**Kick-off memo: rotating carousel pipette stand, six places**

Laboratories leave hand pipettes lying on the bench, where residue runs back into the piston. We need an unpowered bench stand that stores six of them upright and turns to bring any one to the front. We plan 20,000 a year.

**The pipettes**
- Each weighs up to 120 g.
- The handle is 22 to 28 mm across just under the finger hook. From 80 mm below the hook the body is 15 to 25 mm across. The pipette ends up to 220 mm below the hook, stored without a tip.
- The hook is up to 20 mm wide and reaches 18 to 22 mm from the handle. Its end turns down 12 mm and is up to 4 mm thick.

**Targets**
- Pipettes stand within 10° of upright, their lower ends at least 20 mm clear of the stand.
- One hand takes a pipette with no more than 15 mm of lift, without moving its neighbours.
- The full stand turns endlessly both ways with no more than 1 N at its edge, and stays where it is left on a level bench.
- With three pipettes side by side it does not tip on a 15° slope.
- It survives a 50 N upward snatch at its top.
- It is at most 350 mm high and 190 mm across, and weighs at most 1 kg empty.
- Everything that turns comes off for cleaning without tools. Surfaces are wiped with detergent, 70% ethanol or dilute bleach.

**Our shop**
We mould plastics and press light sheet. Nothing is machined after moulding, and assembly is by hand with one powered screwdriver.

# The design

**What the brief comes down to**

Six pipettes weigh 7.2 N, which is little. The hard cases are three pipettes on one side, the 15° slope and the 50 N snatch. Three neighbours at 60° spacing, about 70 mm from the axis, act like 3.6 N at 47 mm, or 169 N mm.

**Design decisions**

1. **Hang each pipette by its hook and steady it lower down.** Closed holes loaded from above would need a lift of about 220 mm, against 15 mm allowed. Open notches let the pipette in from the side. A hook on its own would let the body swing when the head turns, so there are two notched tiers.
   - The upper disc is 133 mm across with its deck at 277 mm. The hook lies on the 11 mm of deck between notch and slot, and its end drops into a 24 x 13.5 mm slot.
   - The lower ring is 143 mm across and 17 mm high. It meets the body 82 to 99 mm below the hook.
   - Both tiers have round notches of 29 mm diameter, 12.5 mm deep. The lower notch floors stand 5 mm further out, because bodies are slimmer than handles.
   - The deck has no lip, so the lift is just the hook's own 12 mm.

2. **Turn both tiers as one, but mould them apart.** One moulding would need side slides to form the 65 mm space between the tiers. Instead the ring, a central sleeve and six L-shaped fins form the rotor. The disc lies on the fins' tops. Gaps in a ring under the disc straddle the fins, so the notches line up in any of six positions.

3. **Keep the head level with two bearings far apart.** With three pipettes aboard, the head's weight acts 169 / 5.2 = 32.5 mm off the axis, well outside a 32 mm thrust washer, so side bearings must hold it.
   - One 13 mm land with 0.4 mm of play would let the disc's rim move 0.4 / 13 x 66.5 = 2 mm.
   - Two lands 105 mm apart, with 0.5 and 0.4 mm of play, allow 0.45 / 105 x 66.5 = 0.3 mm. Each carries 169 / 105 = 1.6 N.

4. **Let friction hold the position.** Ball bearings would turn more easily, but the head must stay put. An acetal thrust bush carries the head and six pipettes: 8.8 N x 0.25 x 15 mm = 33 N mm, or 0.5 N at the disc's rim.

5. **Retain the head with a nut that cannot clamp it.** A hidden snap could not be released by hand, and a knob screwed straight to the column would squeeze the head.
   - An acetal thumb nut seats on the spindle's top. Its shank is the upper journal, and its rim stands 0.8 mm above the rotor's neck, so a tight nut still leaves the head free.
   - A separate knob on the neck's M30 x 2 thread clamps the disc and covers the nut.

6. **Buy stability with steel.** Without ballast the stand would weigh about 330 g, with its centre of mass near 150 mm. It would tip at about 10° with three pipettes aboard. Widening the base to the 190 mm limit gives only about 12°. A steel plate 158 mm across and 3 mm thick adds 19,600 mm² x 3 mm x 0.00785 g/mm³ = 460 g, about 5 mm above the bench.

7. **Clamp the column by a wide flange.** Screws into the column's own foot would have only a 2.5 mm wall to bite. The column instead passes up through the base, and its 64 mm flange is held between base and plate by three screws on a 52 mm circle. The same screws hold the plate. A 20 mm deep socket with 0.2 mm of play backs up the joint.

8. **Use ABS for the large mouldings.** It moulds well at walls of 2 to 3 mm and takes brief wiping with the listed cleaners. A metal tube for the column would need its shoulder and thread machined.

**Making it**

- **Base, disc:** straight-pull injection moulds. Ribs and webs are thinner than the walls, and every hole is cored.
- **Column:** injection moulded on a long cooled core. Half a degree of draft narrows it from 35.5 mm at the base to 33 mm, where the 33 mm sleeve carries on the line. Two slides form the M16 x 2 thread.
- **Rotor:** injection moulded, with ring and fins narrowing upward so that they draw one way. Two slides form its thread.
- **Knob, spindle nut:** injection moulded on unscrewing cores.
- **Thrust bush:** injection moulded and gated off its running faces.
- **Ballast plate:** embossed, pierced and blanked in one progressive die, then tumbled and zinc plated. A 4 mm emboss sinks the screw heads. Ask the shop whether its press takes 3 mm steel at this size.
- **Badge:** die-cut polycarbonate film over the knob's gate mark.
- **Bought:** three 3.5 x 16 thread-forming screws and six 10 x 3 mm rubber feet.

**Assembly**

1. Pass the column through the upturned base until the base's bosses drop into the flange's pockets.
2. Lay on the plate, drive three screws and stick on the feet.
3. Stand it up, drop the bush over the spindle and lower the rotor onto it.
4. Screw on the spindle nut by hand and check the end play.
5. Key the disc on the fins, screw on the knob and stick on the badge.

**Check against the brief**

| Target | Verdict |
|---|---|
| Within 10° of upright | Met: about 7° for the worst pairing of handle and body, with the hook drawn out to the slot's edge |
| 20 mm clear below | Met: at least 25 mm from base and column, for a 220 mm pipette at its worst lean |
| 15 mm lift, neighbours untouched | Met: 12 mm, from the side |
| 1 N to turn, both ways, endless | Met by calculation: 0.5 N running, about 0.6 N to start; friction to be tested |
| Stays put on a level bench | Met: a level bench gives no turning moment, and friction holds three neighbouring pipettes up to about 7° of slope |
| 15° slope, three pipettes | Met by calculation: the joint centre of mass is 15 mm off the axis and at most 134 mm up; a line through neighbouring feet is 63 mm out, so it tips at arctan(48 / 134) = 20° |
| 50 N snatch | To be tested: a straight pull gives 50 N / 62 mm² = 0.8 MPa in the spindle's threaded tip, and a one-sided pull on the nut's rim adds 50 N x 12 mm / 165 mm³ = 3.6 MPa of bending |
| 350 x 190 mm | Met: 310.5 x 170 mm |
| 1 kg empty | Met: about 790 g |
| 20,000 a year | Moulding and pressing suit it: 80 a day over 250 days leaves six minutes each in an eight-hour shift; hand assembly must be timed against that |
| Head off without tools | Met: knob, disc, nut, rotor and bush |
| Cleaners | To be tested: brief wiping suits ABS, but repeated wiping, and bleach on the acetal nut and bush and on the zinc, need a test |

**Weak spots still open**

- A hook set down short of its slot can slide off the flat deck. The disc needs a lip at each notch, which isn't in the model yet; 15 - 12 = 3 mm of lift is spare for it.
- The stand is tall and light. A level push of 7.7 N x 63 / 277 = 1.75 N at the disc starts to tip it when empty. Ask the buyer what push it must withstand; a thicker plate would help, within the 1 kg.
- On a slope of more than about 7°, three pipettes side by side can swing the head downhill. If the buyer wants it to stay put there, it needs a detent.
- Moulding scatter may bring the 0.8 mm end play anywhere from 0.2 to 1.4 mm, an estimate to be tested.
- The knob is only finger-tight. I expect about 400 N mm to loosen it, against 42 N mm to start the head; this needs a test.
- ABS cannot be autoclaved and acetone attacks it. The zinc-plated underside must not stand in bleach.

design.py (build123d, millimetres) builds the pieces and their assembly, and ends with product, the parts list, where each made piece names the folder of its shop programs. Its other words: bodies: what moves as one, the first standing still; joins: how the copies of a body hold; joints: a tree, each at 0 in the pose drawn; after: joints that move first; holds_by: the pair that keeps a setting, or hand, or load; stops: copies that meet at the end of a range; order: each copy with the way it comes from, and how far; show: about six seconds of the product at work; comes_out: pulls right out; carries: the load of its use; yearly: how many are made in a year; spec: the ratings, loads, sizes and flows of such a product; turn: leaves its place by turning.

FILE: design.py
from math import radians, tan

from build123d import *


PLACES = 6
MIDWAY = 180 / PLACES  # fins lie midway between the notches
WALL, INSIDE_ROUND, EDGE_BREAK = 2.5, 0.8, 0.4
DRAFT = 0.5  # long walls, ribs and bores
SKIRT_DRAFT = 1  # rims, skirts, slots and short walls
HEIGHT = 310

# Base
BASE_D, BASE_H = 170, 31.5
BASE_Z = 1.5  # the feet keep the rim off the bench
RIM_H, RIM_ROUND, MOUTH_LAND = 6, 1.2, 1.5
CONE_SAG = 1  # how hollow the cone's flank runs
SOCKET_WALL, SOCKET_PLAY = 2, 0.2
RIB_T, RIB_REACH = 1.1, 74
RIB_GAP = 0.3  # over the plate, so that its screws clamp the column's flange

# Ballast plate and feet
PLATE_D, PLATE_T, HANG_HOLE = 158, 3, 6
EMBOSS_D, EMBOSS_H = 66, 4  # carries the column, and sinks the screws' heads
FOOT_D, FOOT_TIP_D, FOOT_H, FOOT_PCD = 10, 8.4, 3, 146

# Plate screws, through the plate and the column's flange into the base
SCREWS, SCREW_PCD = 3, 52
SCREW_D, SCREW_L, SCREW_HEAD_D, SCREW_HEAD_H, SCREW_CLEAR = 3.5, 16, 6.6, 2.9, 4  # TAPPING 3.5x16
BOSS_D, PILOT, PILOT_DEPTH = 7, 2.6, 15
BOSS_SINK, BOSS_PLAY = 1, 0.3  # the bosses' ends key into the flange

# Column and spindle
COLUMN_D, COLUMN_H = 35.5, 144  # at the base; it narrows by its draft
FLANGE_D, FLANGE_T = 64, 3
SPINDLE_D, SPINDLE_H = 25, 98
TIP_D, TIP_H, TIP_BORE = 16, 13, 10  # M16x2
PITCH, THREAD_LEAD = 2, 1.2  # of both moulded threads

# Bearings
THRUST_D, THRUST_T, BUSH_H, BUSH_PLAY, RUN_PLAY = 32, 1, 8, 0.2, 0.3
LEAD_IN, BUSH_NOSE = 0.8, 2
NUT_D, NUT_HEAD_D, NUT_HEAD_H, NUT_RIM_T, NUT_RELIEF = 22, 26, 11, 2, 2.5
GRIP_RIBS, GRIP_RIB_D = 8, 3
JOURNAL_PLAY, END_PLAY = 0.4, 0.8

# Rotor
SLEEVE_D = 33  # at its foot, flush with the column; it narrows by its draft
RING_D, RING_H, RING_WALL, RING_CORNER, RING_ROUND = 143, 17, 2.7, 1.2, 0.6
NOTCH_D, RING_NOTCH_AT = 29, 73.5
FIN_REACH, FIN_ROUND, FIN_EDGE = 38.5, 5, 0.4
FIN_T = 3.5  # at its foot; it thins by its draft
SLEEVE_H, NECK_D, NECK_H = 101, 30, 13  # the neck is M30x2

# Hanger disc
DISC_D, DISC_H, DISC_Z, DISC_NOTCH_AT = 133, 17, 260, 68.5
DISC_CORNER, DISC_ROUND = 2.5, 1.8
SLOT_L, SLOT_W, SLOT_AT, SLOT_ROUND = 24, 13.5, 35.5, 0.5
COLLAR_D, COLLAR_H, COLLAR_ROUND = 44, 5, 1.2
SEAT_H, NECK_PLAY = 1.5, 0.4  # the knob shuts flush on the top of the collar's blend
KEY_RING_T, KEY_RING_H, KEY_PLAY, KEY_LEAD = 1.4, 5, 0.3, 10
WEB_T = 1.2  # webs from the fins' edges to the skirt

# Knob and badge
KNOB_D, KNOB_ROUND = 34, 1.5
KNOB_THREAD_H, KNOB_BORE = 11.5, 27.6
DIMPLE_D, DIMPLE_H = 6, 0.6  # sinks the gate's scar under the badge
BADGE_D, BADGE_T = 29.5, 0.5

# Levels above the bench
PLATE_TOP = FOOT_H + PLATE_T
COLUMN_Z = PLATE_TOP + EMBOSS_H
MOUTH_Z = BASE_Z + BASE_H
SHOULDER_Z = MOUTH_Z + COLUMN_H
ROTOR_Z = SHOULDER_Z + THRUST_T
NUT_Z = SHOULDER_Z + SPINDLE_H
KNOB_Z = DISC_Z + DISC_H + COLLAR_H + SEAT_H

SLEEVE_BORE = SLEEVE_D - 2 * WALL
ROTOR_H = SLEEVE_H + NECK_H
FIN_H = DISC_Z + DISC_H - WALL - ROTOR_Z
JOURNAL_H = ROTOR_Z + ROTOR_H + END_PLAY - NUT_Z
KNOB_H = HEIGHT - KNOB_Z
NUT_TOP = NUT_Z + JOURNAL_H + NUT_HEAD_H
UP = (Align.CENTER, Align.CENTER, Align.MIN)
DOWN = (Align.CENTER, Align.CENTER, Align.MAX)


def lean(height, angle=DRAFT):
    return height * tan(radians(angle))


def drafted(d, z0, z1, angle=DRAFT, mode=Mode.ADD):
    """A round of diameter d at z0 that narrows upward to z1; a negative angle widens it."""
    with Locations((0, 0, z0)):
        Cone(d / 2, d / 2 - lean(z1 - z0, angle), z1 - z0, align=UP, mode=mode)


def prism(outline, z0, z1, angle=DRAFT):
    """The same for any outline, which has its size at z0."""
    with BuildPart() as body:
        extrude(Plane.XY.offset(z0) * outline, amount=z1 - z0, dir=(0, 0, 1))
        draft(body.faces().filter_by(Axis.Z, reverse=True), Plane.XY.offset(z0), angle)
    return body.part


def circles_at(part, z):
    """The circular edges at height z, smallest first."""
    return part.edges().filter_by(GeomType.CIRCLE).filter_by_position(Axis.Z, z - 0.01, z + 0.01).sort_by(SortBy.RADIUS)


def notched(d, notch_at, height, inset=0, angle=SKIRT_DRAFT, corner=1):
    """The outline of both tiers: a drafted disc with a round notch at each place."""
    with BuildSketch() as outline:
        Circle(d / 2 - inset)
        with PolarLocations(notch_at, PLACES):
            Circle(NOTCH_D / 2 + inset, mode=Mode.SUBTRACT)
        fillet(outline.vertices(), corner)
    return prism(outline.sketch, 0, height, angle)


def thread(male, d, z0, z1):
    return {"male": male, "d": d, "pitch": PITCH, "from": [0, 0, z0], "to": [0, 0, z1]}


TIP_THREAD = thread(True, TIP_D, NUT_Z - COLUMN_Z, NUT_Z - COLUMN_Z + TIP_H)
NUT_THREAD = thread(False, TIP_D, NUT_RELIEF, TIP_H)
NECK_THREAD = thread(True, NECK_D, SLEEVE_H, ROTOR_H)
KNOB_THREAD = thread(False, NECK_D, 0, KNOB_THREAD_H)


def make_base():
    """The column passes through it from below; its socket, ribs and bosses stand on the column's flange."""
    mouth = (COLUMN_D + SOCKET_PLAY) / 2
    seat, rib_foot = COLUMN_Z + FLANGE_T - BASE_Z, PLATE_TOP + RIB_GAP - BASE_Z
    rim = BASE_D / 2 - lean(RIM_H, SKIRT_DRAFT)
    socket, boss_end = mouth + lean(BASE_H - seat), seat - BOSS_SINK
    rib = prism(Rectangle(RIB_REACH - mouth, RIB_T), rib_foot, BASE_H, -DRAFT)
    with BuildPart() as base:
        with BuildSketch(Plane.XZ) as section:
            with BuildLine():
                Polyline((mouth + MOUTH_LAND, BASE_H), (0, BASE_H), (0, 0), (BASE_D / 2, 0), (rim, RIM_H))
                SagittaArc((rim, RIM_H), (mouth + MOUTH_LAND, BASE_H), CONE_SAG)
            make_face()
            fillet(section.vertices().sort_by_distance((rim, RIM_H))[0], RIM_ROUND)
        revolve(axis=Axis.Z)
        with BuildPart(mode=Mode.SUBTRACT):  # the hollow underside with ribs and bosses
            with BuildSketch(Plane.XZ) as room:
                eave, crown = (rim - WALL, RIM_H - 0.8 * WALL), (socket + SOCKET_WALL + lean(BASE_H - seat), BASE_H - 1.2 * WALL)
                with BuildLine():
                    Polyline(crown, (socket + SOCKET_WALL, seat), (0, seat), (0, 0), (BASE_D / 2 - WALL, 0), eave)
                    SagittaArc(eave, crown, CONE_SAG)
                make_face()
                fillet([room.vertices().sort_by_distance(corner)[0] for corner in (eave, crown)], INSIDE_ROUND)
            revolve(axis=Axis.Z)
            with PolarLocations((mouth + RIB_REACH) / 2, PLACES):
                add(rib, mode=Mode.SUBTRACT)
            drafted(EMBOSS_D + 2 * (seat - rib_foot), rib_foot, seat, 45)  # the ribs clear the emboss and the flange
            with PolarLocations(SCREW_PCD / 2, SCREWS):
                drafted(BOSS_D, boss_end, BASE_H, -DRAFT, Mode.SUBTRACT)
        with PolarLocations(SCREW_PCD / 2, SCREWS):
            drafted(PILOT + 2 * lean(PILOT_DEPTH), boss_end, boss_end + PILOT_DEPTH, mode=Mode.SUBTRACT)
        drafted(2 * socket, seat, BASE_H, mode=Mode.SUBTRACT)
        chamfer([circles_at(base, BASE_H)[0], *(e for e in circles_at(base, seat) if e.is_closed)], EDGE_BREAK)
    return base.part


def make_ballast_plate():
    with BuildPart() as plate:
        Cylinder(PLATE_D / 2, PLATE_T, align=UP)
        drafted(EMBOSS_D + 2 * EMBOSS_H, PLATE_T, PLATE_T + EMBOSS_H, 45)
        drafted(EMBOSS_D + 2 * EMBOSS_H, 0, EMBOSS_H, 45, Mode.SUBTRACT)
        Hole(HANG_HOLE / 2)
        with PolarLocations(SCREW_PCD / 2, SCREWS):
            Hole(SCREW_CLEAR / 2)
    return plate.part


def make_column():
    shoulder, roof = SHOULDER_Z - COLUMN_Z, NUT_Z - COLUMN_Z
    foot, tip = COLUMN_D + 2 * lean(MOUTH_Z - COLUMN_Z), roof + TIP_H
    with BuildPart() as column:
        drafted(FLANGE_D, 0, FLANGE_T, SKIRT_DRAFT)
        drafted(foot, 0, shoulder)
        drafted(SPINDLE_D, shoulder, roof)  # its root is the lower land, its top the nut's seat
        with Locations((0, 0, roof)):
            Cylinder(TIP_D / 2, TIP_H, align=UP)
        chamfer(circles_at(column, tip), THREAD_LEAD)
        fillet(circles_at(column, roof)[-1], INSIDE_ROUND)
        fillet([circles_at(column, z)[0] for z in (FLANGE_T, shoulder, roof)], EDGE_BREAK)
        chamfer(circles_at(column, shoulder)[-1], EDGE_BREAK)
        with BuildPart(mode=Mode.SUBTRACT) as core:
            drafted(foot - 2 * WALL, 0, shoulder - WALL)
            drafted(SPINDLE_D - 2 * WALL, shoulder - WALL, roof - WALL)
            drafted(TIP_BORE + 2 * lean(WALL + TIP_H), roof - WALL, tip)
            fillet(circles_at(core, shoulder - WALL) + circles_at(core, roof - WALL), INSIDE_ROUND)
        with PolarLocations(SCREW_PCD / 2, SCREWS):
            drafted(BOSS_D + BOSS_PLAY, FLANGE_T - BOSS_SINK, FLANGE_T, -SKIRT_DRAFT, Mode.SUBTRACT)
            Hole(SCREW_CLEAR / 2)
    return column.part


def make_thrust_bush():
    """It floats: the spindle, the shoulder and the sleeve shut it in. Its nose leads the sleeve on."""
    outside = SLEEVE_BORE - BUSH_PLAY
    with BuildPart() as bush:
        Cylinder(THRUST_D / 2, THRUST_T, align=UP)
        drafted(outside, THRUST_T, BUSH_H)
        chamfer(circles_at(bush, BUSH_H), LEAD_IN, BUSH_NOSE, reference=bush.faces().sort_by(Axis.Z)[-1])
        fillet(circles_at(bush, THRUST_T)[0], EDGE_BREAK)
        drafted(SPINDLE_D + RUN_PLAY, 0, BUSH_H, mode=Mode.SUBTRACT)
        chamfer(circles_at(bush, 0)[0], EDGE_BREAK)
    return bush.part


def make_spindle_nut():
    """A thumb nut that seats on the spindle. Its shank is the upper journal, and its rim keeps the head on."""
    rim, top = JOURNAL_H + NUT_RIM_T, JOURNAL_H + NUT_HEAD_H
    with BuildPart() as nut:
        drafted(NUT_D - 2 * lean(JOURNAL_H), 0, JOURNAL_H, -DRAFT)
        chamfer(circles_at(nut, 0), LEAD_IN)
        drafted(NUT_HEAD_D, JOURNAL_H, rim, SKIRT_DRAFT)
        fillet(circles_at(nut, JOURNAL_H)[0], EDGE_BREAK)
        drafted(NUT_D, rim, top)
        with PolarLocations(NUT_D / 2, GRIP_RIBS):
            drafted(GRIP_RIB_D, rim, top, SKIRT_DRAFT)
        Hole(TIP_D / 2)
        drafted(TIP_D + 2 * EDGE_BREAK, 0, NUT_RELIEF, mode=Mode.SUBTRACT)
        drafted(TIP_D + 2 * EDGE_BREAK, TIP_H, top, -SKIRT_DRAFT, Mode.SUBTRACT)
        chamfer(circles_at(nut, 0)[0], EDGE_BREAK)
    return nut.part


def make_fin():
    root, end = SLEEVE_BORE / 2, (RING_D - RING_WALL) / 2
    with BuildPart() as fin:
        with BuildSketch(Plane.XZ) as side:
            Polygon((root, 0), (end, 0), (end, RING_H), (FIN_REACH, RING_H), (FIN_REACH - lean(FIN_H - RING_H), FIN_H), (root, FIN_H), align=None)
            fillet(side.vertices().sort_by_distance((FIN_REACH, RING_H))[0], FIN_ROUND)
        extrude(amount=FIN_T, both=True)
        with BuildSketch(Plane.YZ):
            Trapezoid(FIN_T, FIN_H, 90 - DRAFT, align=(Align.CENTER, Align.MIN))
        extrude(amount=RING_D, mode=Mode.INTERSECT)
        rims = fin.edges().filter_by(Axis.Y, reverse=True).filter_by_position(Axis.Z, RING_H - 0.01, FIN_H - 1)
        fillet(rims.filter_by_position(Axis.X, FIN_REACH - 1, end - 1), FIN_EDGE)
    return fin.part


def make_rotor():
    ring = notched(RING_D, RING_NOTCH_AT, RING_H, corner=RING_CORNER)
    opening = notched(RING_D, RING_NOTCH_AT, RING_H, RING_WALL, -SKIRT_DRAFT, RING_ROUND)
    fin = make_fin()
    sleeve_top, bearing = SLEEVE_BORE - 2 * lean(SLEEVE_H - WALL), NUT_D + JOURNAL_PLAY - 2 * lean(NECK_H + END_PLAY)
    with BuildPart() as rotor:
        add(ring)
        fillet(rotor.edges().group_by(Axis.Z)[-1], RING_ROUND)
        add(opening, mode=Mode.SUBTRACT)
        drafted(SLEEVE_D, 0, SLEEVE_H)
        with Locations((0, 0, SLEEVE_H)):
            Cylinder(NECK_D / 2, NECK_H, align=UP)
        chamfer(circles_at(rotor, ROTOR_H), THREAD_LEAD)
        with PolarLocations(0, PLACES, MIDWAY):
            add(fin)
        fillet([e for e in rotor.edges() if abs(e.length - FIN_H) < 1], INSIDE_ROUND)  # the fins' roots
        with BuildSketch(Plane.XZ):  # a funnel leads the spindle's tip into the neck, whose bore is the upper bearing
            Polygon((0, 0), (SLEEVE_BORE / 2, 0), (sleeve_top / 2, SLEEVE_H - WALL), (bearing / 2, SLEEVE_H),
                    (bearing / 2 + lean(NECK_H), ROTOR_H), (0, ROTOR_H), align=None)
        revolve(axis=Axis.Z, mode=Mode.SUBTRACT)
        chamfer([e for e in circles_at(rotor, 0) if e.is_closed], LEAD_IN)
        chamfer(circles_at(rotor, ROTOR_H)[0], EDGE_BREAK)
    return rotor.part


def make_hanger_disc():
    """It lies on the fins in any of six positions, and the knob clamps it there."""
    ceiling, collar = DISC_H - WALL, DISC_H + COLLAR_H
    outside = notched(DISC_D, DISC_NOTCH_AT, DISC_H, corner=DISC_CORNER)
    inside = notched(DISC_D, DISC_NOTCH_AT, ceiling, WALL, corner=RING_CORNER)
    slot = prism(SlotOverall(SLOT_L, SLOT_W, rotation=90), ceiling, DISC_H, -SKIRT_DRAFT)
    web_end = (DISC_D - WALL) / 2
    web = prism(Rectangle(web_end - FIN_REACH, WEB_T), 0, ceiling, -DRAFT)
    with BuildPart() as disc:
        add(outside)
        fillet(disc.edges().group_by(Axis.Z)[-1], DISC_ROUND)
        drafted(COLLAR_D, DISC_H, collar, SKIRT_DRAFT)
        drafted(KNOB_D + 2 * lean(SEAT_H), collar, collar + SEAT_H)
        fillet(circles_at(disc, collar) + [e for e in circles_at(disc, DISC_H) if e.is_closed], COLLAR_ROUND)
        with BuildPart(mode=Mode.SUBTRACT) as room:
            add(inside)
            fillet(room.edges().group_by(Axis.Z)[-1], INSIDE_ROUND)
        with PolarLocations((FIN_REACH + web_end) / 2, PLACES, MIDWAY):
            add(web)
        with BuildPart():  # a ring whose six flared gaps key on the fins
            drafted(COLLAR_D - 2 * WALL + 2 * KEY_RING_T, ceiling - KEY_RING_H, ceiling, -SKIRT_DRAFT)
            with BuildSketch(Plane.XY.offset(ceiling - KEY_RING_H)):
                with PolarLocations(COLLAR_D / 2 - WALL, PLACES, MIDWAY):
                    Rectangle(3 * WALL, FIN_T - 2 * lean(FIN_H) + KEY_PLAY + 2 * lean(KEY_RING_H, KEY_LEAD))
            extrude(amount=KEY_RING_H, taper=KEY_LEAD, mode=Mode.SUBTRACT)
        drafted(COLLAR_D - 2 * WALL, ceiling - KEY_RING_H, collar - WALL, SKIRT_DRAFT, Mode.SUBTRACT)
        drafted(NECK_D + NECK_PLAY + 2 * lean(WALL + SEAT_H), collar - WALL, collar + SEAT_H, mode=Mode.SUBTRACT)
        fillet(circles_at(disc, collar - WALL), INSIDE_ROUND)
        with PolarLocations(SLOT_AT, PLACES):  # slots for the tips of the pipettes' finger hooks
            add(slot, mode=Mode.SUBTRACT)
        deck = disc.faces().filter_by(Axis.Z).filter_by_position(Axis.Z, DISC_H - 0.01, DISC_H + 0.01)[0]
        fillet([e for w in deck.inner_wires() if len(w.edges()) > 1 for e in w.edges()], SLOT_ROUND)
    return disc.part


def make_knob():
    """A screw cap on the rotor's neck: it clamps the disc, turns with it and covers the spindle nut."""
    with BuildPart() as knob:
        drafted(KNOB_D, 0, KNOB_H)
        fillet(circles_at(knob, KNOB_H), KNOB_ROUND)
        Cylinder(NECK_D / 2, KNOB_THREAD_H, align=UP, mode=Mode.SUBTRACT)
        drafted(KNOB_BORE, KNOB_THREAD_H, KNOB_H - WALL, mode=Mode.SUBTRACT)
        fillet(circles_at(knob, KNOB_H - WALL), INSIDE_ROUND)
        chamfer(circles_at(knob, 0)[0], EDGE_BREAK)
        drafted(DIMPLE_D + WALL, KNOB_H - WALL - DIMPLE_H, KNOB_H - WALL, -45)
        drafted(DIMPLE_D, KNOB_H - DIMPLE_H, KNOB_H, -45, Mode.SUBTRACT)
    return knob.part


def make_badge():
    with BuildPart() as badge:
        Cylinder(BADGE_D / 2, BADGE_T, align=UP)
    return badge.part


def make_plate_screw():
    with BuildPart() as screw:
        with BuildSketch(Plane.XZ):
            Polygon((0, -SCREW_L), (0.1 * SCREW_D, -SCREW_L), (SCREW_D / 2, 0.8 * SCREW_D - SCREW_L), (SCREW_D / 2, 0),
                    (SCREW_HEAD_D / 2, 0), (SCREW_HEAD_D / 2, SCREW_HEAD_H), (0, SCREW_HEAD_H), align=None)
        revolve(axis=Axis.Z)
        fillet(circles_at(screw, SCREW_HEAD_H), 0.45 * SCREW_HEAD_H)
        with BuildSketch(Plane.XY.offset(SCREW_HEAD_H)):  # cross recess
            with PolarLocations(0, 2, angular_range=180):
                Rectangle(SCREW_HEAD_D / 2, SCREW_D / 5)
        extrude(amount=-SCREW_HEAD_H / 2, mode=Mode.SUBTRACT)
    return screw.part


def make_foot():
    with BuildPart() as foot:
        Cone(FOOT_TIP_D / 2, FOOT_D / 2, FOOT_H, align=DOWN)
    return foot.part


if __name__ == "__main__":
    screw, foot = make_plate_screw(), make_foot()
    assembly = Compound(children=[
        Location((0, 0, BASE_Z)) * make_base(),  # Base-1
        Location((0, 0, COLUMN_Z)) * make_column(),  # Column-1
        Location((0, 0, FOOT_H)) * make_ballast_plate(),  # Ballast plate-1
        *[place * Location((0, 0, FOOT_H + EMBOSS_H), (180, 0, 0)) * screw for place in PolarLocations(SCREW_PCD / 2, SCREWS)],  # Plate screw
        *[place * Location((0, 0, FOOT_H)) * foot for place in PolarLocations(FOOT_PCD / 2, PLACES)],  # Foot
        Location((0, 0, SHOULDER_Z)) * make_thrust_bush(),  # Thrust bush-1
        Location((0, 0, ROTOR_Z)) * make_rotor(),  # Rotor-1
        Location((0, 0, NUT_Z)) * make_spindle_nut(),  # Spindle nut-1
        Location((0, 0, DISC_Z)) * make_hanger_disc(),  # Hanger disc-1
        Location((0, 0, KNOB_Z)) * make_knob(),  # Knob-1
        Location((0, 0, HEIGHT)) * make_badge(),  # Badge-1
    ])

PLATE_SCREWS = [f"Plate screw-{n + 1}" for n in range(SCREWS)]
FEET = [f"Foot-{n + 1}" for n in range(PLACES)]
ABOVE, BELOW = [0, 0, 1], [0, 0, -1]
PIPETTE_N = 1.2
HOOK_SEAT = [DISC_NOTCH_AT - NOTCH_D / 2, 0, DISC_Z + DISC_H]
RIM_GRIP = [0, -DISC_D / 2, DISC_Z + DISC_H / 2]
RING_GRIP = [0, -RING_D / 2, ROTOR_Z + RING_H / 2]
KNOB_GRIP = [0, -KNOB_D / 2, KNOB_Z + KNOB_H / 2]
NUT_GRIP = [0, -(NUT_D + GRIP_RIB_D) / 2, NUT_TOP - (NUT_HEAD_H - NUT_RIM_T) / 2]
KNOB_OFF = 360 * (ROTOR_Z + ROTOR_H - KNOB_Z) / PITCH
NUT_OFF = 360 * (TIP_H - NUT_RELIEF) / PITCH
DISC_OFF, HEAD_OFF = NUT_TOP - DISC_Z, NUT_Z + TIP_H - ROTOR_Z
# Head and six pipettes weigh 8.8 N, at 15 mm with friction 0.25: 33 N mm, and 6 when empty
BEARINGS = [["Thrust bush-1", "Column-1"], ["Rotor-1", "Spindle nut-1"], "weight of the head and six pipettes"]

product = {
    "name": "Rotating carousel pipette stand, 6 places",
    "yearly": 20000,
    "pieces": {
        "Base": {"folder": "base", "material": "ABS", "finish": "white plastic"},
        "Ballast plate": {"folder": "ballast_plate", "material": "steel DC01", "finish": "zinc steel"},
        "Column": {"folder": "column", "material": "ABS", "finish": "white plastic", "threads": [TIP_THREAD]},
        "Thrust bush": {"folder": "thrust_bush", "material": "acetal (POM)", "finish": "white plastic"},
        "Rotor": {"folder": "rotor", "material": "ABS", "finish": "white plastic", "threads": [NECK_THREAD]},
        "Spindle nut": {"folder": "spindle_nut", "material": "acetal (POM)", "finish": "white plastic", "threads": [NUT_THREAD]},
        "Hanger disc": {"folder": "hanger_disc", "material": "ABS", "finish": "white plastic"},
        "Knob": {"folder": "knob", "material": "ABS", "finish": "white plastic", "threads": [KNOB_THREAD]},
        "Badge": {"folder": "badge", "material": "PC", "finish": "#2c3a48 plastic"},
        "Plate screw": {"bought": "TAPPING 3.5x16"},
        "Foot": {"bought": "FOOT 10x3"},
    },
    "bodies": {"stand": ["Base-1", "Column-1"], "bush": ["Thrust bush-1"], "head": ["Rotor-1"], "disc": ["Hanger disc-1"],
               "knob": ["Knob-1", "Badge-1"], "nut": ["Spindle nut-1"]},
    "joins": [["Badge-1", "Knob-1", "glue"], *[[copy, "Ballast plate-1", "glue"] for copy in FEET]],
    "joints": [
        # The floating bush is taken to turn with the head, though it may slip on either face
        {"name": "turn", "type": "hinge", "on": "stand", "moves": "bush", "at": [0, 0, SHOULDER_Z], "axis": ABOVE},
        # For cleaning, all above the column comes off by hand
        {"name": "head", "type": "slide", "on": "bush", "moves": "head", "at": [0, 0, ROTOR_Z], "axis": ABOVE,
         "range": [0, HEAD_OFF], "comes_out": True, "holds_by": "hand", "after": {"knob": KNOB_OFF, "nut": NUT_OFF}},
        {"name": "knob", "type": "screw", "on": "head", "moves": "knob", "at": [0, 0, KNOB_Z], "axis": ABOVE,
         "pitch": PITCH, "range": [0, KNOB_OFF], "comes_out": True},
        {"name": "disc", "type": "slide", "on": "head", "moves": "disc", "at": [0, 0, DISC_Z], "axis": ABOVE,
         "range": [0, DISC_OFF], "comes_out": True, "holds_by": "hand", "after": {"knob": KNOB_OFF}},
        {"name": "nut", "type": "screw", "on": "stand", "moves": "nut", "at": [0, 0, NUT_Z], "axis": ABOVE,
         "pitch": PITCH, "range": [0, NUT_OFF], "comes_out": True, "after": {"knob": KNOB_OFF}},
    ],
    "stops": [{"joint": "head", "at": 0, "between": ["Rotor-1", "Thrust bush-1"]},
              {"joint": "knob", "at": 0, "between": ["Knob-1", "Hanger disc-1"]},
              {"joint": "disc", "at": 0, "between": ["Hanger disc-1", "Rotor-1"]},
              {"joint": "nut", "at": 0, "between": ["Spindle nut-1", "Column-1"]}],
    "order": [
        {"put": ["Base-1"]},
        {"put": ["Column-1"], "from": BELOW, "travel": 290},
        {"put": ["Ballast plate-1"], "from": BELOW, "travel": 15},
        {"put": PLATE_SCREWS, "from": BELOW, "travel": 25},
        {"put": FEET, "from": BELOW, "travel": 10},
        {"put": ["Thrust bush-1"], "from": ABOVE, "travel": 120},
        {"put": ["Rotor-1"], "from": ABOVE, "travel": 120},
        {"put": ["Spindle nut-1"], "from": ABOVE, "travel": 25},
        {"put": ["Hanger disc-1"], "from": ABOVE, "travel": 50},
        {"put": ["Knob-1"], "from": ABOVE, "travel": 30},
        {"put": ["Badge-1"], "from": ABOVE, "travel": 10},
    ],
    "show": [{"move": {"turn": 60}, "seconds": 1.2}, {"move": {"turn": 120}, "seconds": 1.2}, {"move": {"turn": 360}, "seconds": 3.6}],
    "carries": [{"on": ["Hanger disc-1"], "newtons": PLACES * PIPETTE_N}],
    "spec": {
        "size": [BASE_D, BASE_D, HEIGHT + BADGE_T], "grams": 789,
        "mates": [],  # no standard governs a pipette's hook or handle
        "wetted": [], "meets": ["water", "ethanol", "bleach"], "range_c": [5, 60],  # wiped over the plastic faces; the base isn't stood in them
        "loads": [{"on": "Knob-1", "newtons": 50, "way": ABOVE, "at": KNOB_GRIP}],
        "acts": [  # no pipette is drawn: to hang or take one the hand grips the pipette, and "at" is where its hook lands
            {"act": "hang pipette", "mate": "pipette", "at": HOOK_SEAT, "hold": "Base-1",
             "by": ["weight of the pipette"], "curve": [[0, PIPETTE_N], [11, PIPETTE_N], [12, 0]], "source": "worked"},
            {"act": "turn to next place", "joint": "turn", "from": 0, "to": 60, "grip": "Hanger disc-1", "at": RIM_GRIP, "hold": "Base-1",
             "by": BEARINGS, "curve": [[0, 0], [1, 42], [4, 33], [60, 33]], "source": "worked"},
            {"act": "turn by knob", "joint": "turn", "from": 0, "to": 180, "grip": "Knob-1", "at": KNOB_GRIP, "hold": "Base-1",
             "by": BEARINGS, "curve": [[0, 0], [1, 42], [4, 33], [180, 33]], "source": "worked"},
            {"act": "take pipette", "mate": "pipette", "at": HOOK_SEAT, "hold": "Base-1",
             "by": ["weight of the pipette"], "curve": [[0, 0], [1, PIPETTE_N], [12, PIPETTE_N]], "source": "worked"},
            {"act": "lift", "mate": "bench", "grip": "Column-1", "at": [0, -COLUMN_D / 2, SHOULDER_Z - COLUMN_H / 2],
             "by": ["weight"], "curve": [[0, 0], [1, 7.6], [50, 7.6]], "source": "worked"},
            {"act": "unscrew knob for cleaning", "joint": "knob", "from": 0, "to": KNOB_OFF, "grip": "Knob-1", "at": KNOB_GRIP, "hold": "Hanger disc-1",
             "by": [["Knob-1", "Hanger disc-1"], ["Knob-1", "Rotor-1"]], "curve": [[0, 0], [2, 400], [15, 5], [KNOB_OFF, 5]], "source": "worked"},
            {"act": "unscrew nut for cleaning", "joint": "nut", "from": 0, "to": NUT_OFF, "grip": "Spindle nut-1", "at": NUT_GRIP, "hold": "Column-1",
             "by": [["Spindle nut-1", "Column-1"]], "curve": [[0, 0], [2, 300], [10, 5], [NUT_OFF, 5]], "source": "worked"},
            {"act": "lift head off", "joint": "head", "from": 0, "to": HEAD_OFF, "grip": "Rotor-1", "at": RING_GRIP, "hold": "Base-1",
             "by": ["weight"], "curve": [[0, 0], [1, 1.5], [HEAD_OFF, 1.5]], "source": "worked"},
        ],
    },
}
